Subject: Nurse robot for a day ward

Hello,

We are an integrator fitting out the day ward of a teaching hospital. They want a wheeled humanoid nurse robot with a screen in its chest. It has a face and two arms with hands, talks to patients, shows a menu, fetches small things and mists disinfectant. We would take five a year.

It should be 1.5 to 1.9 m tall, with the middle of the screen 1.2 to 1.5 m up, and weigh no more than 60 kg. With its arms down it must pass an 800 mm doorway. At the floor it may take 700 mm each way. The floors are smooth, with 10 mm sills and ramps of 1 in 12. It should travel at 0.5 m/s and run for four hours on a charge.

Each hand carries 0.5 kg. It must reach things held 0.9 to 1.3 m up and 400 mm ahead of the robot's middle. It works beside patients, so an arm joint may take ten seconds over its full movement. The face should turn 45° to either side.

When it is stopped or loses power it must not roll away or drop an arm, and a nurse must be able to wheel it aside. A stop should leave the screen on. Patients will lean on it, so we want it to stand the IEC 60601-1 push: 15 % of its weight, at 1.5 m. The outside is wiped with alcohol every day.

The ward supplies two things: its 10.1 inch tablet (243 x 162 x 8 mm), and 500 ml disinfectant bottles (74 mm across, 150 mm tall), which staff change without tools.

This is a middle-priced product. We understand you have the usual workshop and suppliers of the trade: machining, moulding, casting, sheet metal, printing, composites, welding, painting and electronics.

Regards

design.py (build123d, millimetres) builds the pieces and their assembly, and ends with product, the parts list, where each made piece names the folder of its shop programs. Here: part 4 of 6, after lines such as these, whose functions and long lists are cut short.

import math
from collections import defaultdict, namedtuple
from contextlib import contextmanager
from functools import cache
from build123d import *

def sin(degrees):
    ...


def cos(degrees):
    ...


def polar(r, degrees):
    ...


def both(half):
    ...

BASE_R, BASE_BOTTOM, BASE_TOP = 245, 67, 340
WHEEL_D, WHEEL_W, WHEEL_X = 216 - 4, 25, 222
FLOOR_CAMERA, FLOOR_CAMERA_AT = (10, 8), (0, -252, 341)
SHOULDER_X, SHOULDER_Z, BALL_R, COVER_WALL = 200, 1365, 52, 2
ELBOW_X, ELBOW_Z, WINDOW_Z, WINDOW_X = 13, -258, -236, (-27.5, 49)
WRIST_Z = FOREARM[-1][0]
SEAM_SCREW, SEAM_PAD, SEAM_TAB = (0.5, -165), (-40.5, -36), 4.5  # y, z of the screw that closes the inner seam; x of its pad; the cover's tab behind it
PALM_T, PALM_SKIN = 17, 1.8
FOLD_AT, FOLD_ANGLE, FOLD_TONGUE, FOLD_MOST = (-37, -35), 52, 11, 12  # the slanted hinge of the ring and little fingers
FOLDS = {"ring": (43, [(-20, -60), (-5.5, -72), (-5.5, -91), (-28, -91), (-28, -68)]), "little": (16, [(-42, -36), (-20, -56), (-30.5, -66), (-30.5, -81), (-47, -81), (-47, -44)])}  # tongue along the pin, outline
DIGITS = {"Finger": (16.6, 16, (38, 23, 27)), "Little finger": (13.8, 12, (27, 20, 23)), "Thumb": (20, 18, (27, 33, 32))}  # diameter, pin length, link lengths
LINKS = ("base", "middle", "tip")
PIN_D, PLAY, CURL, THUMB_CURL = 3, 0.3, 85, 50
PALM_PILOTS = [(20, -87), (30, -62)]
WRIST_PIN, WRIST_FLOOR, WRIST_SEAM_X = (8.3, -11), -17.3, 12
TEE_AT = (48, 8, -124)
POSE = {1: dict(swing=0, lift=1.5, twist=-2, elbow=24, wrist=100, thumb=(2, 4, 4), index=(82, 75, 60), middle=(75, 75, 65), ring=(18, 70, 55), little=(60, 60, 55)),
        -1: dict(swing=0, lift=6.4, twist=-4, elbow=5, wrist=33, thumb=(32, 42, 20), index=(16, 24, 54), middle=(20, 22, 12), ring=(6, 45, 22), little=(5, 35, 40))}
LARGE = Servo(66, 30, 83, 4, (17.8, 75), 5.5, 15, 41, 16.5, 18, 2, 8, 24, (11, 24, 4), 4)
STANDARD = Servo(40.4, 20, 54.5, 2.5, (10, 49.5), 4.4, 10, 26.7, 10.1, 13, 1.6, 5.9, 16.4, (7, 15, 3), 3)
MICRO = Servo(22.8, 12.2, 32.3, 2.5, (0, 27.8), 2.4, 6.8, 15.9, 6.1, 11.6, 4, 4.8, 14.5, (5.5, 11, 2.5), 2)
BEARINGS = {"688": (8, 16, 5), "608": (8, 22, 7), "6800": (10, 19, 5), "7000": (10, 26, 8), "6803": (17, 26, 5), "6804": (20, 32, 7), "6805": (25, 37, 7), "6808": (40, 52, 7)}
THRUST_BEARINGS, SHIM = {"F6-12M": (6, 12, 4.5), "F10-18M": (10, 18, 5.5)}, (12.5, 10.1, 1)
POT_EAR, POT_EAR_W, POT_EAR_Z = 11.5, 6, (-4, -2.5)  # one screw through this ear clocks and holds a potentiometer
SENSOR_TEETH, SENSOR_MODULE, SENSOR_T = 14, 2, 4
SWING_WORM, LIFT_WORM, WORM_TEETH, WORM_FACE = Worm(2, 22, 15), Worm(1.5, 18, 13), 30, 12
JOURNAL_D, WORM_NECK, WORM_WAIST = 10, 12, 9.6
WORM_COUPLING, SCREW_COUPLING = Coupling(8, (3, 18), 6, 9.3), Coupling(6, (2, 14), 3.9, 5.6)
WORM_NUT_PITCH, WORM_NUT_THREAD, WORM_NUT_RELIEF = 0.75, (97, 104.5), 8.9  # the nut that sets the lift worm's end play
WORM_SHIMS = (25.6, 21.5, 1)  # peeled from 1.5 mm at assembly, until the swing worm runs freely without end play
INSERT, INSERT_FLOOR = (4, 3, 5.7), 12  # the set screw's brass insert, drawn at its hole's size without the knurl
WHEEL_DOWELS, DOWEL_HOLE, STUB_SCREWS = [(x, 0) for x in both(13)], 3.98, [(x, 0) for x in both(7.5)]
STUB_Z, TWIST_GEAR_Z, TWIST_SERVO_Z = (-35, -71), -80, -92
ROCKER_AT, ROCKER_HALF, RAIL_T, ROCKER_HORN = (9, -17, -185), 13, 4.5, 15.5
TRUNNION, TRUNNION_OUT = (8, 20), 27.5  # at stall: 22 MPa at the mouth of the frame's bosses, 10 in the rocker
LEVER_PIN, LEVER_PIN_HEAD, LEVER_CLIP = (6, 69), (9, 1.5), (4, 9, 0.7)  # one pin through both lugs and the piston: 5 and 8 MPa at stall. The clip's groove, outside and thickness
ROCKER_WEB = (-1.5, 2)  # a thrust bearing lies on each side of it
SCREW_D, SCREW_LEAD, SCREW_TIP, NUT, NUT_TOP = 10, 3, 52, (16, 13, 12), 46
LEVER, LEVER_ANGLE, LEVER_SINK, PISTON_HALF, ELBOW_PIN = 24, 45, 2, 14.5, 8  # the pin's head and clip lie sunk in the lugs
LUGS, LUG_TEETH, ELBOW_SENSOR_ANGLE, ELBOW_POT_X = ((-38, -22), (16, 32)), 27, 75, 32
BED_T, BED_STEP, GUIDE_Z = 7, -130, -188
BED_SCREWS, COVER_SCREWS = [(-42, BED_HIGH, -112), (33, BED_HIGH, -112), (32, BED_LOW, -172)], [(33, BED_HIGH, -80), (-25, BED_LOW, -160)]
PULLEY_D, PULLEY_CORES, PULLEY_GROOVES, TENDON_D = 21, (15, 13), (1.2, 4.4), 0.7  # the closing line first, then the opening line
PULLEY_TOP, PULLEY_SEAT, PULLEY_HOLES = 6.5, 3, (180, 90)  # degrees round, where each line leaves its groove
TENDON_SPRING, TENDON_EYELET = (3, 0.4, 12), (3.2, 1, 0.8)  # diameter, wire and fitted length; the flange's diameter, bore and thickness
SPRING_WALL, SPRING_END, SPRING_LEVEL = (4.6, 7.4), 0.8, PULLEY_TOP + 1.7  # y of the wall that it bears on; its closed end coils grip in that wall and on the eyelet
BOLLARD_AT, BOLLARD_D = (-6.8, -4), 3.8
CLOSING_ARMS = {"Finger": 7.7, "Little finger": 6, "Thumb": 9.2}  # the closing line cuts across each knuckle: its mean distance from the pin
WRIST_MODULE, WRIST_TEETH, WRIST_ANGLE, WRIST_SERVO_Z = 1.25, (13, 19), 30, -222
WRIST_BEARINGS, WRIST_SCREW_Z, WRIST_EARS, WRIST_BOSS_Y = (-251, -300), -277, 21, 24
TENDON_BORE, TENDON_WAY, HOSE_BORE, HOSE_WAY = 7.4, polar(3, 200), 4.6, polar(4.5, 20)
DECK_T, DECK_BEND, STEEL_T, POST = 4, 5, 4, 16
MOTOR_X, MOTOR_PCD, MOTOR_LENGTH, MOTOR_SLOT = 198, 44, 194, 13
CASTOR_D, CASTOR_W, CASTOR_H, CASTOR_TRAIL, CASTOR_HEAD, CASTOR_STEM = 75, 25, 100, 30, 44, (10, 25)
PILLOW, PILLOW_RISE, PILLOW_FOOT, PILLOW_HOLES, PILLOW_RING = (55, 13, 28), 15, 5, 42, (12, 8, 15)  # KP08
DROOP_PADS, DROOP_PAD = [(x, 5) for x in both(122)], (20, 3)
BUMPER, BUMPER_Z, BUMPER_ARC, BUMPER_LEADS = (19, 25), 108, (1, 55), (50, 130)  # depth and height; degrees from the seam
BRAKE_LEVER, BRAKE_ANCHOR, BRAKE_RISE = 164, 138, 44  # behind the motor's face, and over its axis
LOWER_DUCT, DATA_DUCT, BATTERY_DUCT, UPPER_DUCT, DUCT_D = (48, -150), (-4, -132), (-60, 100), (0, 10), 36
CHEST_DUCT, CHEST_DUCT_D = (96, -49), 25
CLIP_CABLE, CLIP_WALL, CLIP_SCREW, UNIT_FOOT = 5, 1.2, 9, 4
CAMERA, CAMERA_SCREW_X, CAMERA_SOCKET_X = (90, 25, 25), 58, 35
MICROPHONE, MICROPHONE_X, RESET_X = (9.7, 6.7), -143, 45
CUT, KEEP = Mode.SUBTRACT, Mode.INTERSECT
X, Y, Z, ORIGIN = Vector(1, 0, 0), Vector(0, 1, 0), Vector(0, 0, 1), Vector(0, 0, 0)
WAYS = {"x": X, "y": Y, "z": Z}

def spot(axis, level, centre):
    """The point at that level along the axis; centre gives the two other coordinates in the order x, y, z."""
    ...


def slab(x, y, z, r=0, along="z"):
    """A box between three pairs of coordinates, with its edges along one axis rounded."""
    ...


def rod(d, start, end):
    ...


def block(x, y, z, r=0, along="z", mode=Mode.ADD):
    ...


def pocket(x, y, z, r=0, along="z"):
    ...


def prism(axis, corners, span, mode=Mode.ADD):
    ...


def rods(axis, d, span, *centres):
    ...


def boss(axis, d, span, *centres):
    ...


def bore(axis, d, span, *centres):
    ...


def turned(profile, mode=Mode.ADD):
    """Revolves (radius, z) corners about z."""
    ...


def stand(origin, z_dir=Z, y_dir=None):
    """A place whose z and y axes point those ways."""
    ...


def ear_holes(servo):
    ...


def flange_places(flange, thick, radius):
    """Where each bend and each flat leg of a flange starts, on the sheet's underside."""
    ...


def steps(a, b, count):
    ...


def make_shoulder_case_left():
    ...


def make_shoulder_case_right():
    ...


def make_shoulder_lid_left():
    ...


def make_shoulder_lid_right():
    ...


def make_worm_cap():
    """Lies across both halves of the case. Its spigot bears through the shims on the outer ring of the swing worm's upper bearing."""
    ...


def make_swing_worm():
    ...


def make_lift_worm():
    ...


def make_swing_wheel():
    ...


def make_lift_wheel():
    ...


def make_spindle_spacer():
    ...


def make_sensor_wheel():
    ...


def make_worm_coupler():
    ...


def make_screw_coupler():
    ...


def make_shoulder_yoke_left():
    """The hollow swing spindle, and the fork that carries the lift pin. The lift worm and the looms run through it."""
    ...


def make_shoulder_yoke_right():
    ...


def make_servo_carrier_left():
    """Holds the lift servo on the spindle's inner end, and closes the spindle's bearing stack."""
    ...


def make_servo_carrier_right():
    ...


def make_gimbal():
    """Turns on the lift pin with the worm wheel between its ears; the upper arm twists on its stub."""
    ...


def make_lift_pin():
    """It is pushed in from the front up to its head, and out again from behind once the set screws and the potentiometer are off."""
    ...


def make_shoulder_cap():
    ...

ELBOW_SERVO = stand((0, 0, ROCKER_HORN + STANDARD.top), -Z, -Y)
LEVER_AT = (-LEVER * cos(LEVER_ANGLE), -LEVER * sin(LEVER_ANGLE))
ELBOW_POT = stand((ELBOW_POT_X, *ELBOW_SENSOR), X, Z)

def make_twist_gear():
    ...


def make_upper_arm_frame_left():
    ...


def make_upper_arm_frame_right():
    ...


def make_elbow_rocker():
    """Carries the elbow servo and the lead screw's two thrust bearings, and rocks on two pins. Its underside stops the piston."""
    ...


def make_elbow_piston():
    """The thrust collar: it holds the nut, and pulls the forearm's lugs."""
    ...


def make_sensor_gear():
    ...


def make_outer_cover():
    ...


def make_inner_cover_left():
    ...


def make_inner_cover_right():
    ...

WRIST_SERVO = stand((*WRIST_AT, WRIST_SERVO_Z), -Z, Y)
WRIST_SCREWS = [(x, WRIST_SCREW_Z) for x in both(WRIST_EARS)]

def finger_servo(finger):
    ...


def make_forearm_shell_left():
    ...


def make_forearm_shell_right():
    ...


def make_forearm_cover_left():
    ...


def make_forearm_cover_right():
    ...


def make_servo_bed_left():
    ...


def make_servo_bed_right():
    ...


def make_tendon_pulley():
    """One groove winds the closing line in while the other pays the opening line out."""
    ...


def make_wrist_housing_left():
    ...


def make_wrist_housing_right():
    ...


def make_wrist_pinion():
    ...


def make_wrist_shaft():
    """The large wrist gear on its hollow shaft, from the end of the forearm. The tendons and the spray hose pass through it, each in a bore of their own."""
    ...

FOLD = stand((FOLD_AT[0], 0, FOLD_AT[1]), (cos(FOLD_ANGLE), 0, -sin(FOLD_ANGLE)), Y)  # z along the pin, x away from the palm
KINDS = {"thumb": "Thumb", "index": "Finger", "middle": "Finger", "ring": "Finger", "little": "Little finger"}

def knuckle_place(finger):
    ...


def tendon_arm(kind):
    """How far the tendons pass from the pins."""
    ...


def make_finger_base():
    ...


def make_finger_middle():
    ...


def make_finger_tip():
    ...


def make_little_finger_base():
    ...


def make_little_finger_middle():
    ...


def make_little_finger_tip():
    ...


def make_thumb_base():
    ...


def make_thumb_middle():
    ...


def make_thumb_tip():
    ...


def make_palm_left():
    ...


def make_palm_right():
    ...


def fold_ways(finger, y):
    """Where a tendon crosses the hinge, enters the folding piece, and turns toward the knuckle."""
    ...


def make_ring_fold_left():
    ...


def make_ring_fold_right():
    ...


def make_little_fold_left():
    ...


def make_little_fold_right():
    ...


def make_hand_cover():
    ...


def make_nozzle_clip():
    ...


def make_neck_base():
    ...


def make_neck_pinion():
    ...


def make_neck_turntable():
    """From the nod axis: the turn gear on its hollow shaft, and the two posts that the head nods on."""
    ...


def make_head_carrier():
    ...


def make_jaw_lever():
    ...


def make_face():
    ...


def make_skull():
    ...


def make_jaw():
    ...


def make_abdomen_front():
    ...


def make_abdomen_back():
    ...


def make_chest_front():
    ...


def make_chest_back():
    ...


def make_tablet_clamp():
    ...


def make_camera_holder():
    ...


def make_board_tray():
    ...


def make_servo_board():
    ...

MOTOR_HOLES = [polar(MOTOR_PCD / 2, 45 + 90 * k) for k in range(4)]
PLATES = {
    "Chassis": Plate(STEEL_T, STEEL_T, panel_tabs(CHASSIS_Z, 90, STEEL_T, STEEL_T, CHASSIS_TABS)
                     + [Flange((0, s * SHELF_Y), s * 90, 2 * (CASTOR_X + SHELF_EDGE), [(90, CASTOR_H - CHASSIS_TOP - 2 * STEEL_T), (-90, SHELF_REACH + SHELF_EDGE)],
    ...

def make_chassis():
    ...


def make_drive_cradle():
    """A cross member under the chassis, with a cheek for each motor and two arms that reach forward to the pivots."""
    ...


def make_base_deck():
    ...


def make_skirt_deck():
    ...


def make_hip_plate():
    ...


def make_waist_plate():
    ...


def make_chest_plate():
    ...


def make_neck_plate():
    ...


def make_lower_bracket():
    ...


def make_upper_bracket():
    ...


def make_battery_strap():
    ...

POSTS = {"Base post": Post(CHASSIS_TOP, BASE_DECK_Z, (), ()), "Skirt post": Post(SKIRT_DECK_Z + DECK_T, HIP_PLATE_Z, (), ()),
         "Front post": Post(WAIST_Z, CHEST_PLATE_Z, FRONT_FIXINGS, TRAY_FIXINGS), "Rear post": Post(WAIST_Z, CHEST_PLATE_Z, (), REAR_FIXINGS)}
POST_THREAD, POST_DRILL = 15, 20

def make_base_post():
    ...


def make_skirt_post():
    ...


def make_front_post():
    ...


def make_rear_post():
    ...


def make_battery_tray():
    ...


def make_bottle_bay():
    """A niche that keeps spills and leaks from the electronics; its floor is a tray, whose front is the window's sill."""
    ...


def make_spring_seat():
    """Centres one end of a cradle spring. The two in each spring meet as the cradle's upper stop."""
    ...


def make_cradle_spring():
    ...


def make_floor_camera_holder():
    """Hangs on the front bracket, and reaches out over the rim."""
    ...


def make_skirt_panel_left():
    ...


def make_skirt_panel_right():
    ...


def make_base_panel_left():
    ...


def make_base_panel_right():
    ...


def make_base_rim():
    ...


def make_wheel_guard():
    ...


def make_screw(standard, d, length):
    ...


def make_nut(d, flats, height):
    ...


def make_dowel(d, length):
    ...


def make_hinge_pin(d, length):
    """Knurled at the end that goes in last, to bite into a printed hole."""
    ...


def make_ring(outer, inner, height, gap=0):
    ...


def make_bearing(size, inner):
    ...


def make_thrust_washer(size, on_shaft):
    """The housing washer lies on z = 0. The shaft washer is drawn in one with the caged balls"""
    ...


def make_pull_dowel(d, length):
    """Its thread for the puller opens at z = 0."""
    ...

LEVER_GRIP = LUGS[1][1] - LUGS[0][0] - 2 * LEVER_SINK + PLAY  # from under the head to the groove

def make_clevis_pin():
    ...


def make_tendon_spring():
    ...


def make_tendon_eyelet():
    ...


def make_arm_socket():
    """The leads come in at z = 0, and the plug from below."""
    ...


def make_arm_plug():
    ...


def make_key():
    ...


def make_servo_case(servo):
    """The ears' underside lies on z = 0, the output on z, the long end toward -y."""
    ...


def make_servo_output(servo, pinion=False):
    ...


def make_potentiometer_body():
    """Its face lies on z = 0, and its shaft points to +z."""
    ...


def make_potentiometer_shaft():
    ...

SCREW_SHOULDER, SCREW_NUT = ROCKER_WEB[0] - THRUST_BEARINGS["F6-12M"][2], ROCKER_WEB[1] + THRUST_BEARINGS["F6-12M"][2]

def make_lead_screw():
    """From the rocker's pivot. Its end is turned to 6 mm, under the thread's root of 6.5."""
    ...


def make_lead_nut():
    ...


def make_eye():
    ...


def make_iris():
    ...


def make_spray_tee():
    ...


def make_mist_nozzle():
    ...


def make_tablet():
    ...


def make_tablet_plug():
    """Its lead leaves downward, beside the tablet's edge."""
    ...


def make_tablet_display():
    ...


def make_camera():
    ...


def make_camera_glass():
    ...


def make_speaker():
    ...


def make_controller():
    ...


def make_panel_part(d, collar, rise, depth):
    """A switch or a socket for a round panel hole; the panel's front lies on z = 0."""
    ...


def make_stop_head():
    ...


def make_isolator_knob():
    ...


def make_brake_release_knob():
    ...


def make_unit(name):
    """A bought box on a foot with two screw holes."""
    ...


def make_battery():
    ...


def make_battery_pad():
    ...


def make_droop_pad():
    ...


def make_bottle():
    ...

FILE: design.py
def make_gear_motor():
    with BuildPart() as motor:
        turned([(6.05, 4), (16, 4), (16, 0), (28, 0), (28, -61.5), (26, -61.5), (26, -153.5), (23, -153.5), (23, -176), (19, -176), (19, -MOTOR_LENGTH), (0, -MOTOR_LENGTH), (0, -10), (6.05, -10)])  # gearbox, motor, brake, encoder
        bore("z", 5, (0, -10), *MOTOR_HOLES)
        for z in (BRAKE_LEVER, BRAKE_ANCHOR):  # the brake's release lever, and the anchor of its cable
            block(both(5), (20, BRAKE_RISE + 5), (-z - 1.5, 1.5 - z), 2)
        bore("z", 1.8, (2 - BRAKE_ANCHOR, -2 - BRAKE_LEVER), (0, BRAKE_RISE))
    return motor.part


def make_gear_motor_shaft():
    with BuildPart() as shaft:
        boss("z", 12, (-9.9, 32))
        pocket(both(6), (5, 6), (7, 32))
    return shaft.part


WHEEL_SCREW, WHEEL_MIDDLE, WHEEL_RIM = 9.5, WHEEL_X - MOTOR_X, WHEEL_D / 2 - 14  # along the motor's shaft; the radius under the tread
WHEEL_RIDGE = (2 * WHEEL_RIM + 8, [WHEEL_MIDDLE + z for z in both(4)])  # the tread is moulded round it


def make_wheel_hub():
    middle, r = WHEEL_MIDDLE, WHEEL_RIM
    with BuildPart() as hub:
        turned([(0, 5), (15, 5), (15, middle - 3), (r - 5, middle - 3), (r - 5, middle - WHEEL_W / 2), (r, middle - WHEEL_W / 2), (r, middle + WHEEL_W / 2), (r - 5, middle + WHEEL_W / 2),
                (r - 5, middle + 3), (15, middle + 3), (15, 33), (0, 33)])
        add(rods("z", *WHEEL_RIDGE)[0] - rod(2 * r - 2, ORIGIN, Z * 50))
        add(rod(12.02, ORIGIN, Z * 34) - slab(both(6), (5.02, 7), (7.2, 35)), mode=CUT)  # the flat carries the torque
        bore("y", 4, (0, 16), (0, WHEEL_SCREW))
    return hub.part


def make_tyre():
    with BuildPart() as tyre:
        boss("z", WHEEL_D, [WHEEL_MIDDLE + z for z in both(WHEEL_W / 2)])
        fillet(tyre.edges().filter_by(GeomType.CIRCLE), 6)
        bore("z", 2 * WHEEL_RIM, (0, 50))
        bore("z", *WHEEL_RIDGE)
    return tyre.part


CASTOR_AXLE = (CASTOR_TRAIL, CASTOR_D / 2 - CASTOR_H)


def make_castor_head():
    r, length, rim = CASTOR_STEM[0] / 2, CASTOR_STEM[1], CASTOR_HEAD / 2
    with BuildPart() as head:
        turned([(0, length), (r - 0.8, length), (r, length - 0.8), (r, 0), (rim - 2, 0), (rim, -2), (rim, -5), (6, -5), (6, -7.8), (8.5, -7.8), (8.5, -9.8), (0, -9.8)])
    return head.part


def make_castor_fork():
    (y, z), inside = CASTOR_AXLE, CASTOR_W / 2 + 2
    with BuildPart() as castor:
        prism("x", [(-15, -5.1), (15, -5.1), (y + 10, z), (y + 5, z - 9), (y - 8, z - 7), (-15, -10)], both(inside + 2.5))
        pocket(both(inside), both(60), (-CASTOR_H, -7.6))
        boss("z", CASTOR_HEAD, (-7.6, -5.1))
        boss("x", 8, both(inside + 5), CASTOR_AXLE)
        bore("z", 12.1, (-12, 0))
    return castor.part


def make_castor_wheel():
    with BuildPart() as wheel:
        boss("x", CASTOR_D, both(CASTOR_W / 2))
        fillet(wheel.edges().filter_by(GeomType.CIRCLE), 6)
        boss("x", 18, both(CASTOR_W / 2 + 1.8))
        bore("x", 8.1, both(CASTOR_W))
    return wheel.part


def make_pillow_block():
    """Its bore lies on z, and its foot toward +y."""
    length, width, d = PILLOW
    with BuildPart() as housing:
        boss("z", d, (0, width))
        block(both(d / 2 - 2), (0, PILLOW_RISE), (0, width))
        block(both(length / 2), (PILLOW_RISE - PILLOW_FOOT, PILLOW_RISE), (0, width))
        bore("y", 5, (0, PILLOW_RISE), *[(x, width / 2) for x in both(PILLOW_HOLES / 2)])
        bore("z", PILLOW_RING[0] + 0.5, (0, width))
    return housing.part


def make_bumper():
    """A hollow rubber edge, as it lies round the base panel."""
    depth, height = BUMPER
    with BuildPart() as edge:
        with BuildSketch(Plane.XZ) as section:
            with Locations((BASE_R + depth / 2, height / 2)):
                Rectangle(depth, height)
            fillet(section.vertices().group_by(Axis.X)[-1], 11)
        revolve(axis=Axis.Z, revolution_arc=BUMPER_ARC[1] - BUMPER_ARC[0])
    return edge.part


def make_grommet(hole):
    """It is pushed in with its tapered lip first."""
    r = hole / 2
    with BuildPart() as grommet:
        turned([(r - 3, -2), (r - 0.5, -2), (r + 2, -0.4), (r + 2, 0), (r, 0), (r, DECK_T), (r + 3, DECK_T), (r + 3, DECK_T + 2), (r - 3, DECK_T + 2)])
    return grommet.part


def make_cable_clip():
    height = CLIP_CABLE / 2 + CLIP_WALL
    with BuildPart() as clip:
        boss("y", 2 * height, both(5), (0, height))
        block((0, CLIP_SCREW + 5), both(5), (0, 2 * CLIP_WALL))
        bore("y", CLIP_CABLE, both(5), (0, height))
        bore("z", 4.3, (0, 3), (CLIP_SCREW, 0))
    return clip.part


def make_network_plug():
    with BuildPart() as plug:
        block(both(6), (-21, 0), (0, 8))
        block(both(6.5), (0, 14), (0, 9), 1.5, "y")
    return plug.part


# ---------------------------------------------------------------- the list of pieces

PIECES, MAKERS = {}, {}
WHITE, IVORY, NYLON = "#e6e6e2 paint", "#e4e0d4 plastic", "#ecebe6 plastic"


def piece_name(maker):
    return maker.__name__.removeprefix("make_").replace("_", " ").capitalize()


def made(maker, material, finish, threads=None):
    name = piece_name(maker)
    PIECES[name] = {"folder": name.lower().replace(" ", "_"), "material": material, "finish": finish, **({"threads": threads} if threads else {})}
    MAKERS[name] = cache(maker)


def bought(name, sold_as, maker, material=None, finish=None, grams=None, **more):
    PIECES[name] = {key: value for key, value in {"bought": sold_as, "material": material, "finish": finish, "grams": grams, **more}.items() if value}
    MAKERS[name] = cache(maker)
    return name


def thread(d, start, end, male=False, pitch=None):
    return {"male": male, "d": d, "pitch": pitch or {2: 0.4, 3: 0.5, 4: 0.7, 5: 0.8, 6: 1, 10: 1.5}[d], "from": tuple(Vector(start)), "to": tuple(Vector(end))}


def plate_threads(name):
    thick, radius, flanges, tapped = PLATES[name]
    out = [thread(4, (*at, thick), (*at, 0)) for at in tapped]
    for flange in flanges:
        leg = flange_places(flange, thick, radius)[-1][2]
        out += [thread(d, *[(leg * Pos(along, across, z)).position for z in ((0, thick) if flange.legs[0][0] > 0 else (thick, 0))]) for along, across, d in flange.holes if d == 4]
    return out


def post_threads(name):
    bottom, top, _, tapped = POSTS[name]
    return [thread(6, Z * end, Z * (end + way * POST_THREAD)) for end, way in ((0, 1), (top - bottom, -1))] + [thread(4, (0, POST / 2, z - bottom), (0, -POST / 2, z - bottom)) for z in tapped]


def screw(size):
    """The piece's name for a screw such as "ISO4762 M4x10" or "TAPPING 2.9x9.5"."""
    standard, numbers = size.split()
    d, length = map(float, numbers.lstrip("M").split("x"))
    name = {"ISO4017": "Hexagon bolt", "ISO4762": "Cap screw", "ISO7380": "Button screw", "ISO7045": "Pan screw", "ISO4026": "Set screw", "TAPPING": "Tapping screw"}[standard] + " " + numbers + " with nylon patch" * (standard != "TAPPING")
    return name if name in PIECES else bought(name, size, lambda: make_screw(standard, d, length))


def hinge_pin(d, length):
    name = f"Knurled pin {d}x{length}"
    return name if name in PIECES else bought(name, f"hinge pin {d} x {length}, knurled at one end", lambda: make_hinge_pin(d, length), "stainless steel 304", "stainless steel", round(d * d * length * 0.0062, 1))


def pull_dowel(d, length):
    name = f"Pull dowel {d}x{length}"
    return name if name in PIECES else bought(name, f"dowel pin DIN 7979 {d} x {length}, with an inside thread for a puller", lambda: make_pull_dowel(d, length), "hardened steel", "steel", round(d * d * length * 0.0055, 1))


def dowel(d, length):
    name = f"Pin {d}x{length}"
    return name if name in PIECES else bought(name, f"ISO2338 {d}x{length}", lambda: make_dowel(d, length))


ALUMINIUM, STEEL = "aluminium 5052-H32", "mild steel S235"
made(make_chassis, STEEL, "black paint", plate_threads("Chassis"))
made(make_drive_cradle, STEEL, "black paint", plate_threads("Drive cradle"))
made(make_base_deck, ALUMINIUM, "black anodised aluminium", plate_threads("Base deck"))
made(make_skirt_deck, ALUMINIUM, "black anodised aluminium", plate_threads("Skirt deck"))
made(make_hip_plate, ALUMINIUM, "aluminium", plate_threads("Hip plate"))
made(make_waist_plate, ALUMINIUM, "aluminium")
made(make_chest_plate, ALUMINIUM, "aluminium")
made(make_neck_plate, ALUMINIUM, "aluminium", plate_threads("Neck plate"))
made(make_lower_bracket, STEEL, "zinc steel", plate_threads("Lower bracket"))
made(make_upper_bracket, STEEL, "zinc steel", plate_threads("Upper bracket"))
made(make_battery_strap, ALUMINIUM, "aluminium")
for maker, each in zip((make_base_post, make_skirt_post, make_front_post, make_rear_post), POSTS):
    made(maker, "aluminium 6061-T6", "aluminium", post_threads(each))
for maker in (make_skirt_panel_left, make_skirt_panel_right, make_base_panel_left, make_base_panel_right):  # their cut edges are rounded by hand before painting, and drawn square
    made(maker, "steel DC01", WHITE)
made(make_base_rim, STEEL, WHITE)
made(make_swing_worm, "steel C45", "steel")
made(make_lift_worm, "steel C45", "steel", [thread(JOURNAL_D, *[Z * (x - SHOULDER_X) for x in WORM_NUT_THREAD], True, WORM_NUT_PITCH)])
made(make_lift_pin, "stainless steel 303", "steel")
made(make_twist_gear, "aluminium 7075-T6", "aluminium", [thread(4, (*at, STUB_Z[1] - TWIST_GEAR_Z), (*at, 0)) for at in STUB_SCREWS])
made(make_servo_board, "FR4", "blue")
for maker in (make_board_tray, make_battery_tray, make_tablet_clamp):
    made(maker, "PETG", "grey plastic")
made(make_floor_camera_holder, "PA12", "#b4b8be plastic")
for maker in (make_nozzle_clip, make_spring_seat):
    made(maker, "PA12", "black plastic")
made(make_bottle_bay, "PA12", WHITE)
made(make_cradle_spring, "spring steel", "steel")
for maker in (make_face, make_skull, make_jaw, make_wheel_guard):
    made(maker, "PA12", WHITE)
for maker in (make_chest_front, make_chest_back, make_abdomen_front, make_abdomen_back):
    made(maker, "PA12", "#e0dfd8 paint")
for maker in (make_camera_holder, make_neck_base, make_neck_pinion, make_neck_turntable, make_head_carrier, make_jaw_lever,
              make_shoulder_case_left, make_shoulder_case_right, make_shoulder_lid_left, make_shoulder_lid_right, make_shoulder_yoke_left, make_shoulder_yoke_right,
              make_servo_carrier_left, make_servo_carrier_right, make_spindle_spacer, make_sensor_wheel, make_worm_cap, make_worm_coupler, make_sensor_gear, make_gimbal, make_shoulder_cap,
              make_upper_arm_frame_left, make_upper_arm_frame_right, make_inner_cover_left, make_inner_cover_right, make_outer_cover, make_elbow_rocker, make_elbow_piston, make_screw_coupler,
              make_servo_bed_left, make_servo_bed_right, make_tendon_pulley, make_wrist_housing_left, make_wrist_housing_right, make_wrist_pinion, make_wrist_shaft,
              make_palm_left, make_palm_right, make_ring_fold_left, make_ring_fold_right, make_little_fold_left, make_little_fold_right, make_hand_cover):
    made(maker, "PA12", IVORY)
for maker in (make_forearm_shell_left, make_forearm_shell_right, make_forearm_cover_left, make_forearm_cover_right, make_finger_base, make_finger_middle, make_finger_tip,
              make_little_finger_base, make_little_finger_middle, make_little_finger_tip, make_thumb_base, make_thumb_middle, make_thumb_tip):
    made(maker, "PA12", NYLON)

# The swing, lift and elbow servos have their stop cut away and their potentiometer moved to the joint
# Each output is drawn in one with its trimmed horn, or with the stock pinion that is screwed to its spline
SERVOS = {"Swing servo": (LARGE, "hobby servo large 150 g, 66 x 30, 0.14 s, 6 V, 3 N m, continuous rotation, sensed at the joint", 149, 4),
          "Lift servo": (LARGE, "hobby servo large 150 g, 66 x 30, 6 V, 2.4 N m, continuous rotation, sensed at the joint", 149, 4),
          "Twist servo": (STANDARD, "hobby servo standard 65 g, digital, 270 deg, 6 V, 3.2 N m, with potentiometer and 14-tooth pinion", 64, 6),
          "Elbow servo": (STANDARD, "hobby servo standard 55 g, digital, 0.07 s, 6 V, 1 N m, continuous rotation, sensed at the joint", 54, 2),
          "Wrist servo": (STANDARD, "hobby servo standard 55 g, metal gears, 180 deg, 6 V, 1 N m, with potentiometer", 54, 2),
          "Finger and neck servo": (STANDARD, "hobby servo standard 60 g, digital, 270 deg, 6 V, 2 N m, with potentiometer", 59, 2),
          "Jaw servo": (MICRO, "hobby servo micro 13 g, metal gears, 6 V, 0.18 N m, with potentiometer", 12.7, 0.7)}
for each, (model, sold_as, case_grams, output_grams) in SERVOS.items():
    geared = each == "Twist servo"
    bought(f"{each} case", sold_as, lambda model=model: make_servo_case(model), "PA6-GF30", "black plastic", case_grams)
    bought(f"{each} output", sold_as, lambda model=model, geared=geared: make_servo_output(model, geared), "steel" if geared else "aluminium", "steel", output_grams,
           threads=None if geared else [thread(model.screw, Z * model.top, Z * (model.top - 5))])
SPECIAL_BEARINGS = {"6808": ("thin section ball bearing 6808, 40 x 52 x 7, radial, 3.4 kN", 12, 21), "7000": ("angular contact ball bearing 7000 A, 10 x 26 x 8, axial load 1.9 kN", 6, 13)}
for each in BEARINGS:
    sold_as, *weights = SPECIAL_BEARINGS.get(each, (f"BEARING {each}", None, None))
    for ring, grams in zip(("inner", "outer"), weights):
        bought(f"Bearing {each} {ring}", sold_as, lambda size=each, ring=ring: make_bearing(size, ring == "inner"), *(("bearing steel 100Cr6", "steel", grams) if grams else ()))
# At stall the swing worm pushes with 1.3 kN, the lift worm with 1.4 and the elbow's screw with 0.9
for each, static, weights in (("F6-12M", 2.2, (0.8, 1.4)), ("F10-18M", 3.4, (2, 3.4))):
    for ring, grams in zip(("housing", "shaft"), weights):
        bought(f"Thrust bearing {each} {ring} washer", "thrust ball bearing {}, {} x {} x {}, static load {} kN".format(each, *THRUST_BEARINGS[each], static),
               lambda size=each, ring=ring: make_thrust_washer(size, ring == "shaft"), "bearing steel 100Cr6", "steel", grams)
bought("Insert M3", "knurled brass heat-set insert M3 x 5.7 for a 4 mm hole", lambda: make_ring(*INSERT), "brass", "brass", 0.3, threads=[thread(INSERT[1], Z * INSERT[2], ORIGIN)])
bought("Shim pack", "laminated shim ring 21.5 x 25.6 x 1.5, in layers of 0.05, peeled to fit", lambda: make_ring(*WORM_SHIMS), "stainless steel 304", "steel", 1.2)
bought("Shim", "shim ring 10 x 12.5 x 1", lambda: make_ring(*SHIM), "spring steel", "steel", 0.3)
for each, maker, size, grams in (("Swing wheel", make_swing_wheel, SWING_WORM, 163), ("Lift wheel", make_lift_wheel, LIFT_WORM, 163)):
    bought(each, f"throated bronze worm wheel, module {size.module}, {WORM_TEETH} teeth, for a single-start worm of {size.pitch_d} mm, bored to order", maker, "phosphor bronze", "bronze", grams)
bought("Tendon spring", "compression spring 0.4 x 3 x 15, 17 coils, 0.85 N/mm, safe when solid, fitted 12 long at 2.5 N", make_tendon_spring, "stainless spring steel 301", "stainless steel", 0.14)
bought("Tendon eyelet", "flanged brass eyelet 2.2 x 0.8 with a 1 mm hole", make_tendon_eyelet, "brass", "brass", 0.07)
bought("Clevis pin", "headed clevis pin {} x {} with a groove for an E-clip, hardened and ground".format(*LEVER_PIN), make_clevis_pin, "hardened steel", "steel", 16)
bought("E-clip", f"DIN6799 {LEVER_CLIP[0]}", lambda: make_ring(LEVER_CLIP[1], LEVER_CLIP[0], LEVER_CLIP[2], 3.3), flexible=True)
CONNECTOR = "keyed and latched wire-to-wire connector, 24 poles at 3 mm pitch, 5 A each"
bought("Arm socket", CONNECTOR, make_arm_socket, "PA6", "black plastic", 6)
bought("Arm plug", CONNECTOR, make_arm_plug, "PA6", "black plastic", 5)
bought("Potentiometer body", "servo potentiometer 16 mm with mounting ear and 3 mm D shaft, 5k linear, 300 deg", make_potentiometer_body, "PA6", "black plastic", 3)
bought("Potentiometer shaft", "servo potentiometer 16 mm with mounting ear and 3 mm D shaft, 5k linear, 300 deg", make_potentiometer_shaft, "brass", "brass", 0.8)
bought("Lead screw", "lead screw Tr10 x 3 with bronze nut, end machined", make_lead_screw, "steel C45", "steel", 32, threads=[thread(6, Z * (ROCKER_HORN - 1), Z * (SCREW_NUT - 1), True)])
bought("Lead nut", "lead screw Tr10 x 3 with bronze nut, end machined", make_lead_nut, "bronze", "bronze", 13)
bought("Key", "parallel key DIN 6885 B 12 x 8 x 25", make_key, "steel C45", "steel", 19)
bought("Thin nut M10 with thread lock", "ISO4035 M10x0.75", lambda: make_nut(10, 16, 5))
bought("Thin nut M6 with thread lock", "ISO4035 M6", lambda: make_nut(6, 10, 3))
bought("Circlip 20", "external circlip DIN 471 20 x 1.2", lambda: make_ring(23.6, 19, 1.2, 3), "spring steel", "blackened steel", 1.3, flexible=True)
bought("Nut M6", "ISO4032 M6", lambda: make_nut(6, 10, 5.2))
bought("Nut M8", "ISO4032 M8", lambda: make_nut(8, 13, 6.8))
bought("Nut M10 with thread lock", "ISO4032 M10", lambda: make_nut(10, 16, 8.4))
PIVOT = "pillow block bearing KP08, self-aligning, 8 mm bore, 15 high, bolts 42 apart"
bought("Pillow block", PIVOT, make_pillow_block, "zinc", "zinc", 32)
bought("Pillow block inner ring", PIVOT, lambda: make_ring(*PILLOW_RING), "bearing steel 100Cr6", "steel", 7)
bought("Droop pad", "FOOT {}x{}".format(*DROOP_PAD), make_droop_pad)
bought("Bumper", "self-adhesive safety edge 25 x 19, EPDM, 230 long, with end caps, a sleeved lead and an NC contact chain, 24 V", make_bumper, "rubber EPDM", "grey rubber", 60)
bought("Magnet", "MAGNET 8x3", lambda: make_ring(8, 0, 3))
bought("Battery pad", "self-adhesive EPDM foam pad 20 x 60 x 5", make_battery_pad, "foam", "black rubber", 1)
bought("Grommet", "rubber grommet for a 36 mm hole in 4 mm plate", lambda: make_grommet(DUCT_D), "rubber", "black rubber", 5, flexible=True)
bought("Loom grommet", "rubber grommet for a 25 mm hole in 4 mm plate", lambda: make_grommet(CHEST_DUCT_D), "rubber", "black rubber", 3, flexible=True)
bought("Cable clip", "nylon P-clip, cable clamp for 5 mm, 10 wide, M4", make_cable_clip, "PA6", "black plastic", 0.6)
bought("Eye", "glass doll's eye, oval, 32 mm", make_eye, "glass", "#cfcfd2 plastic", 6)
bought("Iris", "glass doll's eye, oval, 32 mm", make_iris, "glass", "#1c1412 plastic", 0.8)
bought("Spray tee", "push-in tee for 4 mm hose", make_spray_tee, "PBT-GF30", "black plastic", 6)
bought("Mist nozzle", "mist nozzle 0.3 mm with 4 mm stem", make_mist_nozzle, "brass", "nickel", 6)
bought("Tablet", "tablet 10.1 inch with Wi-Fi, 5 V 10 W", make_tablet, "aluminium", "black plastic", 420)
bought("Tablet display", "tablet 10.1 inch with Wi-Fi, 5 V 10 W", make_tablet_display, "glass", "#e4e6f4 plastic", 70)
bought("Tablet plug", "angled USB-C plug, moulded on its lead, 3 A", make_tablet_plug, "PVC", "white plastic", 3)
bought("Depth camera", "stereo depth camera 90 x 25 x 25, USB, 5 V 2 W", make_camera, "aluminium", "aluminium", 68, threads=[thread(3, (x, CAMERA[2], 0), (x, CAMERA[2] - 5, 0)) for x in both(22.5)])
bought("Camera window", "stereo depth camera 90 x 25 x 25, USB, 5 V 2 W", make_camera_glass, "glass", "black plastic", 4)
bought("Floor camera", "miniature camera module 10 mm, USB, 5 V 0.5 W", lambda: make_ring(FLOOR_CAMERA[0], 0, FLOOR_CAMERA[1]), "PC", "black plastic", 2)
bought("Speaker", "full-range voice loudspeaker, round, 50 mm, 8 ohm, 1 W", make_speaker, "steel", "black plastic", 32)
bought("Microphone", "electret microphone 9.7 mm with soldered lead", lambda: make_ring(MICROPHONE[0], 0, MICROPHONE[1]), "aluminium", "black plastic", 0.8)
bought("Controller", "8-bit controller board, 54 digital pins, 16 analogue inputs, USB, 5 V 0.5 W", make_controller, "FR4", "#0f6a7a plastic", 37)
STOP, ISOLATOR = "latching mushroom emergency stop button for a 22 mm hole, twist release, 1 NC", "rotary isolator switch 22 mm, 32 V 40 A"
bought("Stop button body", STOP, lambda: make_panel_part(22, 29.5, 11, 47), "PA6", "yellow plastic", 31, threads=[thread(22, -Z * 0.5, -Z * 13, True, 1.5)])
bought("Stop button head", STOP, make_stop_head, "PA6", "red plastic", 14)
bought("Isolator switch", ISOLATOR, lambda: make_panel_part(22, 29.5, 4, 42), "PA6", "black plastic", 50, threads=[thread(22, -Z * 0.5, -Z * 13, True, 1.5)])
bought("Isolator knob", ISOLATOR, make_isolator_knob, "PA6", "red plastic", 2)
RELEASE = "locking pull knob for a 16 mm hole, with two Bowden cables and 1 NC contact, 24 V"
bought("Brake release", RELEASE, lambda: make_panel_part(16, 19, 3, 40), "brass", "nickel", 65, threads=[thread(16, -Z * 0.5, -Z * 13, True, 1)])
bought("Brake release knob", RELEASE, make_brake_release_knob, "PA6", "yellow plastic", 2)
bought("Reset button", "push button for a 16 mm hole, momentary, 1 NO, 24 V 2 A", lambda: make_panel_part(16, 19, 3, 26), "brass", "nickel", 12, threads=[thread(16, -Z * 0.5, -Z * 13, True, 1)])
bought("Charging socket", "circular panel socket GX16, 3 poles, 7 A", lambda: make_panel_part(16, 19, 7, 18), "zinc", "nickel", 12, threads=[thread(16, -Z * 0.5, -Z * 13, True, 1)])
bought("Panel nut M22", "panel nut M22 x 1.5", lambda: make_nut(22, 26, 6), "PA6", "grey plastic", 3, threads=[thread(22, ORIGIN, Z * 6, pitch=1.5)])
bought("Panel nut M16", "panel nut M16 x 1", lambda: make_nut(16, 19, 3), "brass", "nickel", 3, threads=[thread(16, ORIGIN, Z * 3, pitch=1)])
for each, (sold_as, finish, grams) in {"Wheel driver": ("dual motor driver 24 V, 2 x 12 A, settable current limit, USB, encoder inputs, brake output 2 A with diode", "blue aluminium", 130), "Contactor": ("contactor 24 V coil with diode, 60 A", "black plastic", 210),
                                       "Main fuse": ("fuse holder with 40 A fuse, 32 V", "black plastic", 40), "Fuse block": ("fuse block for 4 blade fuses, with negative bus, 32 V", "black plastic", 120),
                                       "Stop relay": ("safety relay 24 V 2 W with monitored manual reset, 2 NO of 6 A and 1 NC signal contact", "yellow plastic", 180),
                                       "Charge relay": ("relay 24 V coil with diode, 1 NO and 1 NC of 10 A, in a socket with a 5 A fuse", "black plastic", 55),
                                       "USB hub": ("powered USB hub for 12 V, with a USB-C port that gives 5 V 3 A beside its data", "black plastic", 90),
                                       "Lidar": ("lidar scanner 360 deg, 12 m, USB, 5 V 2 W", "black plastic", 190),
                                       "Computer": ("mini computer 12 V 35 W with fan, 8 USB ports, network, microphone input and speaker output", "dark grey plastic", 520), "Computer converter": ("dc converter 24 V to 12 V, 5 A", "aluminium", 120),
                                       "Pump": ("diaphragm pump 6 V 4 W, 3 bar, with 4 mm push-in ports and pulse-controlled switch", "white plastic", 110), "Servo converter": ("dc converter 24 V to 6 V, 40 A, current limited", "aluminium", 480)}.items():
    bought(each, sold_as, lambda name=each: make_unit(name), "aluminium" if "aluminium" in finish else "ABS", finish, grams)
bought("Battery", "LiFePO4 battery 24 V 20 Ah with 40 A protection board and thermistor", make_battery, "ABS", "dark grey plastic", 4800)
bought("Bottle", "bottle 500 ml for water-based disinfectant, with vented cap", make_bottle, "HDPE", "white plastic", 40)
MOTOR = "planetary gear motor 56 mm, 24 V, 60 rpm, 5 N m, with encoder, suppression and a spring-applied brake that holds 6 N m at the output, with release lever"
bought("Wheel motor", MOTOR, make_gear_motor, "steel", "grey zinc steel", 1900, threads=[thread(5, (*at, 0), (*at, -10)) for at in MOTOR_HOLES])
bought("Wheel motor shaft", MOTOR, make_gear_motor_shaft, "steel C45", "steel", 35)
WHEEL = "drive wheel 216 x 25, 12 mm D bore, hub tapped M4, soft rubber tread"
bought("Wheel hub", WHEEL, make_wheel_hub, "aluminium", "aluminium", 620, threads=[thread(4, (0, 15, WHEEL_SCREW), (0, 5, WHEEL_SCREW))])
bought("Tyre", WHEEL, make_tyre, "rubber", "grey rubber", 240)
CASTOR = "hospital swivel castor with 75 x 25 grey rubber wheel and M10 x 25 stem, 100 high, 60 kg"
bought("Castor head", CASTOR, make_castor_head, "zinc steel", "zinc steel", 75, threads=[thread(CASTOR_STEM[0], ORIGIN, Z * CASTOR_STEM[1], True)])
bought("Castor fork", CASTOR, make_castor_fork, "zinc steel", "zinc steel", 110)
bought("Castor wheel", CASTOR, make_castor_wheel, "rubber", "grey rubber", 90)
bought("Network plug", "RJ45 plug with boot", make_network_plug, "PC", "yellow plastic", 3)


# ---------------------------------------------------------------- how it goes together, in the order of assembly

PLACES, BODIES = defaultdict(list), {"base": []}
JOINS, JOINTS, COUPLES, LOOPS, DRIVES, TOOLS, CABLES, ORDER, WHEELS, FLOWS, STOPS, SPRINGS = ([] for _ in range(12))
STEPS = [ORDER]


@contextmanager
def group(name):
    """What is put inside is built on the bench first."""
    STEPS.append([])
    yield
    ORDER.append({"group": name, "steps": STEPS.pop()})


def join(kind, *copies):
    """Joins the first copy to each of the others."""
    JOINS.extend([copies[0], other, kind] for other in copies[1:])

class Link:
    """A body and its frame. Places are given as on the left side, and mirrored where side is -1."""

    def __init__(self, body="base", frame=Location(), side=1):
        self.body, self.frame, self.side = body, frame, side
        BODIES.setdefault(body, [])

    def at(self, place):
        return Link(self.body, self.frame * place, self.side)

    def point(self, p=ORIGIN):
        x, y, z = (self.frame * Pos(Vector(p))).position
        return Vector(self.side * x, y, z)

    def way(self, v):
        return (self.point(v) - self.point()).normalized()

    def hand(self, piece):
        return f"{piece} {'left' if self.side > 0 else 'right'}"

    def holds(self, piece, place=Location()):
        """A new copy of the piece on this body."""
        here = self.at(place)
        PLACES[piece].append(stand(here.point(), here.way(Z), here.way(Y)))
        BODIES[self.body].append(f"{piece}-{len(PLACES[piece])}")
        return BODIES[self.body][-1]

    def step(self, copies, come=Z, travel=40, **more):
        """One step of the order; come is a direction, or a list of moves."""
        move = {"path": [self.way(v) * Vector(v).length for v in come]} if isinstance(come, list) else {"from": self.way(come), "travel": travel}
        STEPS[-1].append({"put": copies, **move, **more})

    def put(self, piece, place=Location(), come=Z, travel=40, **more):
        copy = self.holds(piece, place)
        self.step([copy], come, travel, **more)
        return copy

    def many(self, piece, places, come=Z, travel=40):
        copies = [self.holds(piece, place) for place in places]
        self.step(copies, come, travel)
        return copies

    def screws(self, size, axis, level, way, *centres):
        """Screws whose heads seat at that level and look along the axis (way 1) or against it (-1)."""
        out = WAYS[axis] * way
        return self.many(screw(size), [stand(spot(axis, level, c), out) for c in centres or [(0, 0)]], out, float(size.split("x")[1]) + 4)

    def hinge(self, name, origin, axis, pose=0, limits=None, **more):
        """The next link. Its frame lies at origin, turned by the angle of the pose; limits count from straight."""
        JOINTS.append({"name": name, "type": "hinge", "on": self.body, "moves": name, "at": self.point(origin), "axis": self.way(axis) * self.side,
                       **({"range": [limit - pose for limit in limits]} if limits else {}), **more})
        return Link(name, self.frame * Pos(Vector(origin)) * Location((0, 0, 0), tuple(Vector(axis)), pose), self.side)

    def bearing(self, size, place, inner, come=Z, travel=10):
        """A ball bearing at that place, its outer ring on this body."""
        rings = [self.holds(f"Bearing {size} outer", place), Link(inner.body, self.frame, self.side).holds(f"Bearing {size} inner", place)]
        self.step(rings, come, travel)
        return rings

    def thrust_bearing(self, size, place, shaft, come=Z, travel=20):
        """A thrust bearing at that place, its housing washer on this body."""
        self.step([self.holds(f"Thrust bearing {size} housing washer", place), Link(shaft.body, self.frame, self.side).holds(f"Thrust bearing {size} shaft washer", place)], come, travel)

    def cross_pin(self, coupling, level, shaft):
        d, length = coupling.pin
        join("press", self.put(dowel(d, length), stand((-length / 2, 0, level), X), X, length + 2), shaft)


def couple(follower, driver, ratio, *between, **more):
    """Through the teeth of two copies or, where none are named, through a tendon."""
    COUPLES.append({"follows": follower.body, "drive": driver.body, "ratio": ratio, **({"between": list(between)} if between else {"cable": True}), **more})


def drive(link, by, rated, peak, speed, brake=False):
    DRIVES.append({"joint": link.body, "by": by, "rated": rated, "peak": peak, "speed": speed, "brake": brake})


def mesh_turn(toward, mate_teeth, own_teeth, mate_turn=0):
    """How far a gear is turned to mesh with its mate, from which it lies in the direction toward."""
    return toward + 90 - (0.5 - (toward - 90 - mate_turn) * mate_teeth / 360) * 360 / own_teeth


def servo_parts(name, seat, rotor):
    """A servo at the frame of seat, its output on the body of rotor and turned with it."""
    output = rotor.at(Pos((rotor.frame.inverse() * seat.frame).position))
    return [seat.holds(f"{name} case"), output.holds(f"{name} output")]


def ear_screws(name, seat, under):
    """under: the mount lies under the ears; else the ears are drawn up against it."""
    model = SERVOS[name][0]
    size = {LARGE: "TAPPING 4.2x13", STANDARD: "TAPPING 3.5x9.5", MICRO: "TAPPING 2.2x9.5"}[model]
    seat.screws(size, "z", model.ear_t * under, 1 if under else -1, *ear_holes(model))


def fit_servo(name, seat, rotor, under, come=None):
    parts = servo_parts(name, seat, rotor)
    seat.step(parts, come or (Z if under else -Z), 35)
    ear_screws(name, seat, under)
    return parts


def on_horn(piece, rotor, servo=STANDARD, seat=3):
    """A pulley or a pinion on a servo's horn, with its screw."""
    horn = rotor.at(Pos(0, 0, servo.top))
    copy = horn.put(piece, travel=14)
    horn.screws("ISO7045 M3x6", "z", seat, 1)
    return copy


def sensor(seat, name, turn, gear_level):
    """A potentiometer that is screwed into its pocket, with a gear on the flat of its shaft; it is meshed at the joint's middle."""
    rotor = seat.hinge(name, ORIGIN, Z, turn)
    body, shaft = seat.holds("Potentiometer body"), rotor.holds("Potentiometer shaft")
    seat.step([body, shaft], Z, 24)
    seat.screws("TAPPING 2.2x6.5", "z", POT_EAR_Z[1], 1, (0, POT_EAR))
    wheel = rotor.put("Sensor gear", Pos(0, 0, gear_level), travel=16)
    join("glue", wheel, shaft)
    return rotor, wheel


def cable(d, finish, *points, aside=(0, 0)):
    """Through (link, point) or (link, point, direction); a direction that is left out runs from the last point to the next. aside: for one of several cores."""
    spots = [link.point(p) for link, p, *_ in points]
    along = lambda k: ((spots[k] - spots[k - 1]).normalized() if k else ORIGIN) + ((spots[k + 1] - spots[k]).normalized() if k + 1 < len(spots) else ORIGIN)
    through, across, last = [], Vector(1, 2, 3), ORIGIN
    for k, (link, _, *given) in enumerate(points):
        way = link.way(given[0]) if given else along(k).normalized()
        across = way.cross((across - last * 0.1).cross(way)).normalized()
        last = way
        through.append([link.body, spots[k] + across * aside[0] + way.cross(across) * aside[1], way])
    CABLES.append({"d": d, "finish": finish, "through": through})


def on(link, *points):
    """Cable points on one link: (x, y, z), or (x, y, z, direction)."""
    return [(link, p[:3], *p[3:]) if isinstance(p, tuple) else (link, p) for p in points]


def curl(finger):
    return THUMB_CURL if finger == "thumb" else CURL


def build_hand(hand, name, pose):
    """Returns the palm's copy, and for each finger its fold and its links."""
    digits = {}
    palm = hand.put(hand.hand("Palm"))
    folds, holders = {}, {}
    for finger in ("middle", "index", "ring", "little", "thumb"):
        if finger in FOLDS:
            fold = folds[finger] = hand.at(FOLD).hinge(f"{name} {finger} fold", ORIGIN, Z, FOLD_MOST * pose[finger][0] / CURL, (0, FOLD_MOST)).at(FOLD.inverse())
            holders[finger] = fold.put(fold.hand(f"{finger.capitalize()} fold"), come=Vector(-sin(FOLD_ANGLE), 0, -cos(FOLD_ANGLE)) * 0.4 - Y, travel=25)
        kind, links, copies, come = KINDS[finger], [], [], X if finger in ("index", "thumb") else -X
        _, pin, lengths = DIGITS[kind]
        parent, holder = folds.get(finger, hand).at(knuckle_place(finger)), holders.get(finger, palm)
        for number, part in enumerate(LINKS):
            first = {} if number else {"after": {f"{name} {other}": -pose[other][0] for other in KINDS if (other == "thumb") != (finger == "thumb")}}  # thumb and fingers close in turn
            link = parent.hinge(f"{name} {finger}" + (f" {part}" if number else ""), ORIGIN, -X, pose[finger][number], (0, curl(finger)), **first)
            copies.append(link.put(f"{kind} {part}", come=-Z, travel=14))
            join("press", parent.put(hinge_pin(PIN_D, pin), stand(come * pin / 2, -come), come, pin + 2), holder)
            links.append(link)
            parent, holder = link.at(Pos(0, 0, -lengths[number])), copies[-1]
        digits[finger] = (folds.get(finger), links)
    join("press", hand.at(FOLD).put(hinge_pin(PIN_D, 60), Pos(0, 0, -5), -Z, 62), palm)
    if hand.side < 0:
        hand.put("Hand cover", come=Y)
    else:
        clip = hand.put("Nozzle clip", come=Y)
    hand.screws("TAPPING 2.9x9.5", "y", PALM_T / 2 + 2.5, 1, *PALM_PILOTS)
    if hand.side > 0:
        tee = hand.put("Spray tee", Pos(*TEE_AT), -Z)
        join("glue", tee, clip)
        FLOWS.append({"of": "disinfectant", "bar": 3, "in": hand.point(Vector(TEE_AT) + Z * 15), "out": hand.point(Vector(TEE_AT) - Z * 28)})
        # The tee's own collets and seals hold the nozzles' stems
        join("press", tee, *[hand.put("Mist nozzle", stand(Vector(TEE_AT) + way * reach, way), way, 12) for way, reach in ((-Z, 18), (Y, 14))])
    return palm, digits


def wound(pulley, line, leave, away):
    """The start of the closing (0) or the opening (1) line: from its knot into its groove, and round to where it leaves."""
    r, z, start = (PULLEY_CORES[line] + TENDON_D + 0.1) / 2, PULLEY_GROOVES[line], 90 + pulley.side * (PULLEY_HOLES[line] - 90)
    if line:
        points = [(0, SPRING_WALL[0] - TENDON_SPRING[2] - TENDON_EYELET[2], SPRING_LEVEL, Y), (0, SPRING_WALL[1] - 1, SPRING_LEVEL, Y), (0, SPRING_WALL[1], PULLEY_TOP - 0.5, -Z)]
    else:
        (x, y), turn = BOLLARD_AT, (BOLLARD_D + TENDON_D + 0.1) / 2
        points = [(pulley.side * (x + turn * cos(a)), y + turn * sin(a), PULLEY_TOP + 0.5 - a / 400) for a in steps(-360, 0, 6)]
        points += [(-pulley.side * 4.4, -0.8, PULLEY_TOP + 0.5), (*polar(4.4, start), PULLEY_TOP - 1, -Z), (*polar(5, start), PULLEY_SEAT - 0.2), (*polar(r - 0.3, start), z + 0.1)]
    way = math.copysign(1, leave.cross(away).Z)
    wrap = (way * (math.degrees(math.atan2(leave.Y, leave.X)) - start) - 60) % 360 + 60
    angles = steps(start + way * 20, start + way * wrap, math.ceil(wrap / 80))[:-1]
    return on(pulley, *points, *[(*polar(r, a), z, Vector(*polar(way, a + 90))) for a in angles])


def tendons(forearm, rotor, hand, finger, number, fold, links):
    """The closing and the opening line of one finger, from the pulley through the wrist to the knot in the tip."""
    kind, pulley = KINDS[finger], finger_servo(finger)
    for groove, core, palm_side in zip(PULLEY_GROOVES, PULLEY_CORES, (-1, 1)):
        y = palm_side * tendon_arm(kind)
        middle = (pulley * Pos(0, 0, STANDARD.top + groove)).position
        eye = Vector(middle.X / 6 - 2.5 + palm_side * 1.2, middle.Y, GUIDE_Z - 2.5)
        away = Vector(eye.X - middle.X, 0, eye.Z - middle.Z).normalized()
        leave = middle + Vector(away.Z, 0, -away.X) * palm_side * (core + TENDON_D + 0.1) / 2
        wrist = Vector(hand.side * TENDON_WAY[0], TENDON_WAY[1]) + Vector(polar(2.6, palm_side * (90 + (number - 2) * 34)))
        knuckle = (fold or hand).at(knuckle_place(finger))
        local = [(pulley.inverse() * Pos(p)).position for p in (leave, leave + away)]
        points = wound(rotor.at(Pos(0, 0, STANDARD.top)), palm_side > 0, local[0], local[1] - local[0]) + on(forearm, (*leave, away), (*(leave + away * 12), away), (*eye, -Z))
        points += on(hand, (wrist.X, wrist.Y, 61, -Z), (wrist.X, wrist.Y, -18, -Z))
        points += on(hand, (3, -3.6 + 0.8 * palm_side, -25)) * (finger == "thumb")  # in front of the hose's duct
        if fold:
            crossing, entry, turn = fold_ways(finger, y)
            points += on(hand, crossing) + on(fold, (*entry, turn - entry), (*(turn + (entry - turn) * 0.1), turn - entry))
        else:
            points += on(knuckle, (0, y, 23 if finger != "thumb" else 19, -Z))
        points += on(knuckle, (0, y, 7, -Z))
        for link, length, part, angle in zip(links, DIGITS[kind][2], LINKS, POSE[hand.side][finger]):
            points += on(link.at(Rot(angle / 2, 0, 0)), (0, y + 1.1, 0, -Z)) * (y > 0)  # over the heel
            points += on(link, (0, y, -7, -Z), (0, y, 7 - length if part != "tip" else -DIGITS[kind][0] / 2 - 5, -Z))
        cable(TENDON_D, "grey cord", *points)


def build_forearm(forearm, name, pose):
    hand = forearm.hinge(f"{name} wrist", Z * WRIST_Z, -Z, pose["wrist"], (0, 120))
    with group(f"{name} hand"):
        palm, digits = build_hand(hand, name, pose)
    with group(f"{name} wrist unit"):
        housing = forearm.put(forearm.hand("Wrist housing"))
        rings = [forearm.bearing("6803", Pos(0, 0, z), hand, way) for z, way in ((WRIST_BEARINGS[0] - 5, Z), (WRIST_BEARINGS[1], -Z))]
        shaft = hand.put("Wrist shaft", travel=80)
        join("press", housing, *[outer for outer, _ in rings])
        join("press", shaft, *[inner for _, inner in rings])
        seat = forearm.at(WRIST_SERVO)
        rotor = seat.hinge(f"{name} wrist pinion", ORIGIN, Z, 180 - mesh_turn(WRIST_ANGLE, *WRIST_TEETH[::-1], -pose["wrist"]) - 180)
        with group(f"{name} wrist servo"):
            parts = servo_parts("Wrist servo", seat, rotor)
            seat.step(parts)
            pinion = on_horn("Wrist pinion", rotor)
        forearm.step([f"@{name} wrist servo"], Z, 35)
        ear_screws("Wrist servo", seat, False)
        couple(rotor, hand, -WRIST_TEETH[1] / WRIST_TEETH[0], pinion, shaft)
        drive(hand, parts, 0.44, 1.3, 200)
    with group(f"{name} servo bed"):
        forearm.put(forearm.hand("Servo bed"))
        for number, finger in enumerate(("thumb", "index", "middle", "ring", "little")):
            fold, links = digits[finger]
            seat = forearm.at(finger_servo(finger))
            rotor = seat.hinge(f"{name} {finger} pulley", ORIGIN, Z)
            parts = fit_servo("Finger and neck servo", seat, rotor, True)
            pulley = on_horn("Tendon pulley", rotor)
            lane = rotor.at(stand((0, SPRING_WALL[0], STANDARD.top + SPRING_LEVEL), -Y, Z))
            spring = lane.put("Tendon spring", come=[Z, Y * 8])
            join("press", spring, pulley, lane.put("Tendon eyelet", Pos(0, 0, TENDON_SPRING[2]), [Z, Y * 8]))
            start, most = pose[finger][0], curl(finger)
            shares = [round(0.98 * min(angle / start, (most - angle) / (most - start)), 2) for angle in pose[finger][1:]]
            for link, share in zip(links[1:], shares):
                couple(link, links[0], share)
            lever = CLOSING_ARMS[KINDS[finger]] / ((PULLEY_CORES[0] + TENDON_D) / 2)
            couple(rotor, links[0], -round((1 + sum(shares)) * lever, 2))
            if fold:
                couple(fold, links[0], FOLD_MOST / CURL)
            drive(links[0], parts, round(0.45 * lever, 2), round(1.4 * lever, 2), 90)  # at each knuckle, after 30% friction in the line
            tendons(forearm, rotor, hand, finger, number, fold, links)
    with group(f"{name} forearm"):
        shell = forearm.put(forearm.hand("Forearm shell"))
        forearm.step([f"@{name} servo bed"], Y, 70)
        for x, level, z in BED_SCREWS:
            forearm.screws("TAPPING 2.9x13", "y", level, 1, (x, z))
        forearm.step([f"@{name} wrist unit"], Y, 70)
        forearm.screws("TAPPING 2.9x13", "y", 3.5, 1, *WRIST_SCREWS)
        hand.step([f"@{name} hand"], -Z, 25)
        join("press", palm, shaft, hand.put(hinge_pin(4, 50), stand((25, *WRIST_PIN), -X), X, 52))
        forearm.put(forearm.hand("Forearm cover"), come=Y, travel=50)
        for x, level, z in COVER_SCREWS + [(0, WRIST_BOSS_Y, WRIST_SCREW_Z)]:
            forearm.screws("TAPPING 2.9x9.5", "y", level + 3.5, 1, (x, z))
        forearm.screws("TAPPING 2.2x9.5", "x", SEAM_PAD[0], -1, SEAM_SCREW)
    TOOLS.append({"on": palm, "at": hand.point((5, -PALM_T / 2, -80)), "payload_kg": 0.5})
    return hand, shell


def build_elbow(arm, forearm, name, pose, frame, shell):
    """The lead screw drive in the upper arm, and the hinge."""
    pin = (Pos(ELBOW_X, 0, ELBOW_Z) * Rot(-pose["elbow"], 0, 0) * Pos(ROCKER_AT[0] - ELBOW_X, *LEVER_AT)).position
    reach = pin - Vector(ROCKER_AT)
    # Rocker and piston have no stops of their own: their ranges are what the elbow's range asks of them
    rocker = arm.hinge(f"{name} elbow rocker", ROCKER_AT, X, math.degrees(math.atan2(reach.Y, -reach.Z)), (-6, 0.5))
    spindle = rocker.hinge(f"{name} elbow screw", ORIGIN, Z)
    piston = Link(f"{name} elbow piston", rocker.frame * Pos(0, 0, -reach.length), arm.side)
    JOINTS.append({"name": piston.body, "type": "slide", "on": rocker.body, "moves": piston.body, "at": piston.point(), "axis": piston.way(Z), "range": [reach.length - 90, reach.length - 56]})
    LOOPS.append({"between": [piston.body, forearm.body], "at": piston.point(), "axis": piston.way(X)})
    with group(f"{name} elbow drive"):
        rocker.put("Elbow rocker")
        for z, way in zip(ROCKER_WEB, (-Z, Z)):
            rocker.thrust_bearing("F6-12M", stand(Z * z, way), spindle, way, 35)
        lead = spindle.put("Lead screw", come=-Z, travel=25)
        spindle.put("Thin nut M6 with thread lock", Pos(0, 0, SCREW_NUT), Z, 30)
        spindle.cross_pin(SCREW_COUPLING, ROCKER_HORN - SCREW_COUPLING.level, lead)
        spindle.put("Screw coupler", stand(Z * ROCKER_HORN, -Z, Y), Z, 25)
        parts = fit_servo("Elbow servo", rocker.at(ELBOW_SERVO), spindle.at(ELBOW_SERVO), False)
        with group(f"{name} piston"):
            piston.put("Elbow piston")
            nut = piston.put("Lead nut", Pos(0, 0, NUT_TOP), X, 22)
        piston.step([f"@{name} piston"], -Z, 45)
    couple(spindle, piston, -arm.side * 360 / SCREW_LEAD, lead, nut, unit=True)
    drive(forearm, parts, 5, 15, 11)  # at the ends of the range, where the lever is shortest
    arm.step([f"@{name} elbow drive"], -Y, 70)
    for s in (-1, 1):
        join("press", arm.put(pull_dowel(*TRUNNION), stand(Vector(ROCKER_AT) + X * s * TRUNNION_OUT, -X * s), X * s, 16), frame)
    with group(f"{name} forearm with bearings"):
        forearm.step([f"@{name} forearm"])
        rings = [forearm.bearing("688", stand(X * x, X * s), arm, [-X * s * 8, Z * 30]) for x, s in ((LUGS[0][1], -1), (LUGS[1][0], 1))]
    forearm.step([f"@{name} forearm with bearings"], -Z, 60)
    join("press", shell, *[outer for outer, _ in rings])
    join("press", arm.put(dowel(ELBOW_PIN, 50), stand((ELBOW_X + LUGS[0][1] - 6, 0, ELBOW_Z), X), -X, 65), frame, *[inner for _, inner in rings])
    clevis = forearm.at(stand((LUGS[1][1] - LEVER_SINK, *LEVER_AT), X, Y))
    join("press", clevis.put("Clevis pin", travel=LEVER_PIN[1] + 4), shell)
    clevis.put("E-clip", Pos(0, 0, -LEVER_GRIP - LEVER_CLIP[2]), -Y, 14)
    rotor, wheel = sensor(arm.at(ELBOW_POT), f"{name} elbow sensor", mesh_turn(ELBOW_SENSOR_ANGLE, LUG_TEETH, SENSOR_TEETH, -pose["elbow"]), 5)
    couple(rotor, forearm, LUG_TEETH / SENSOR_TEETH, wheel, shell)
    return rocker
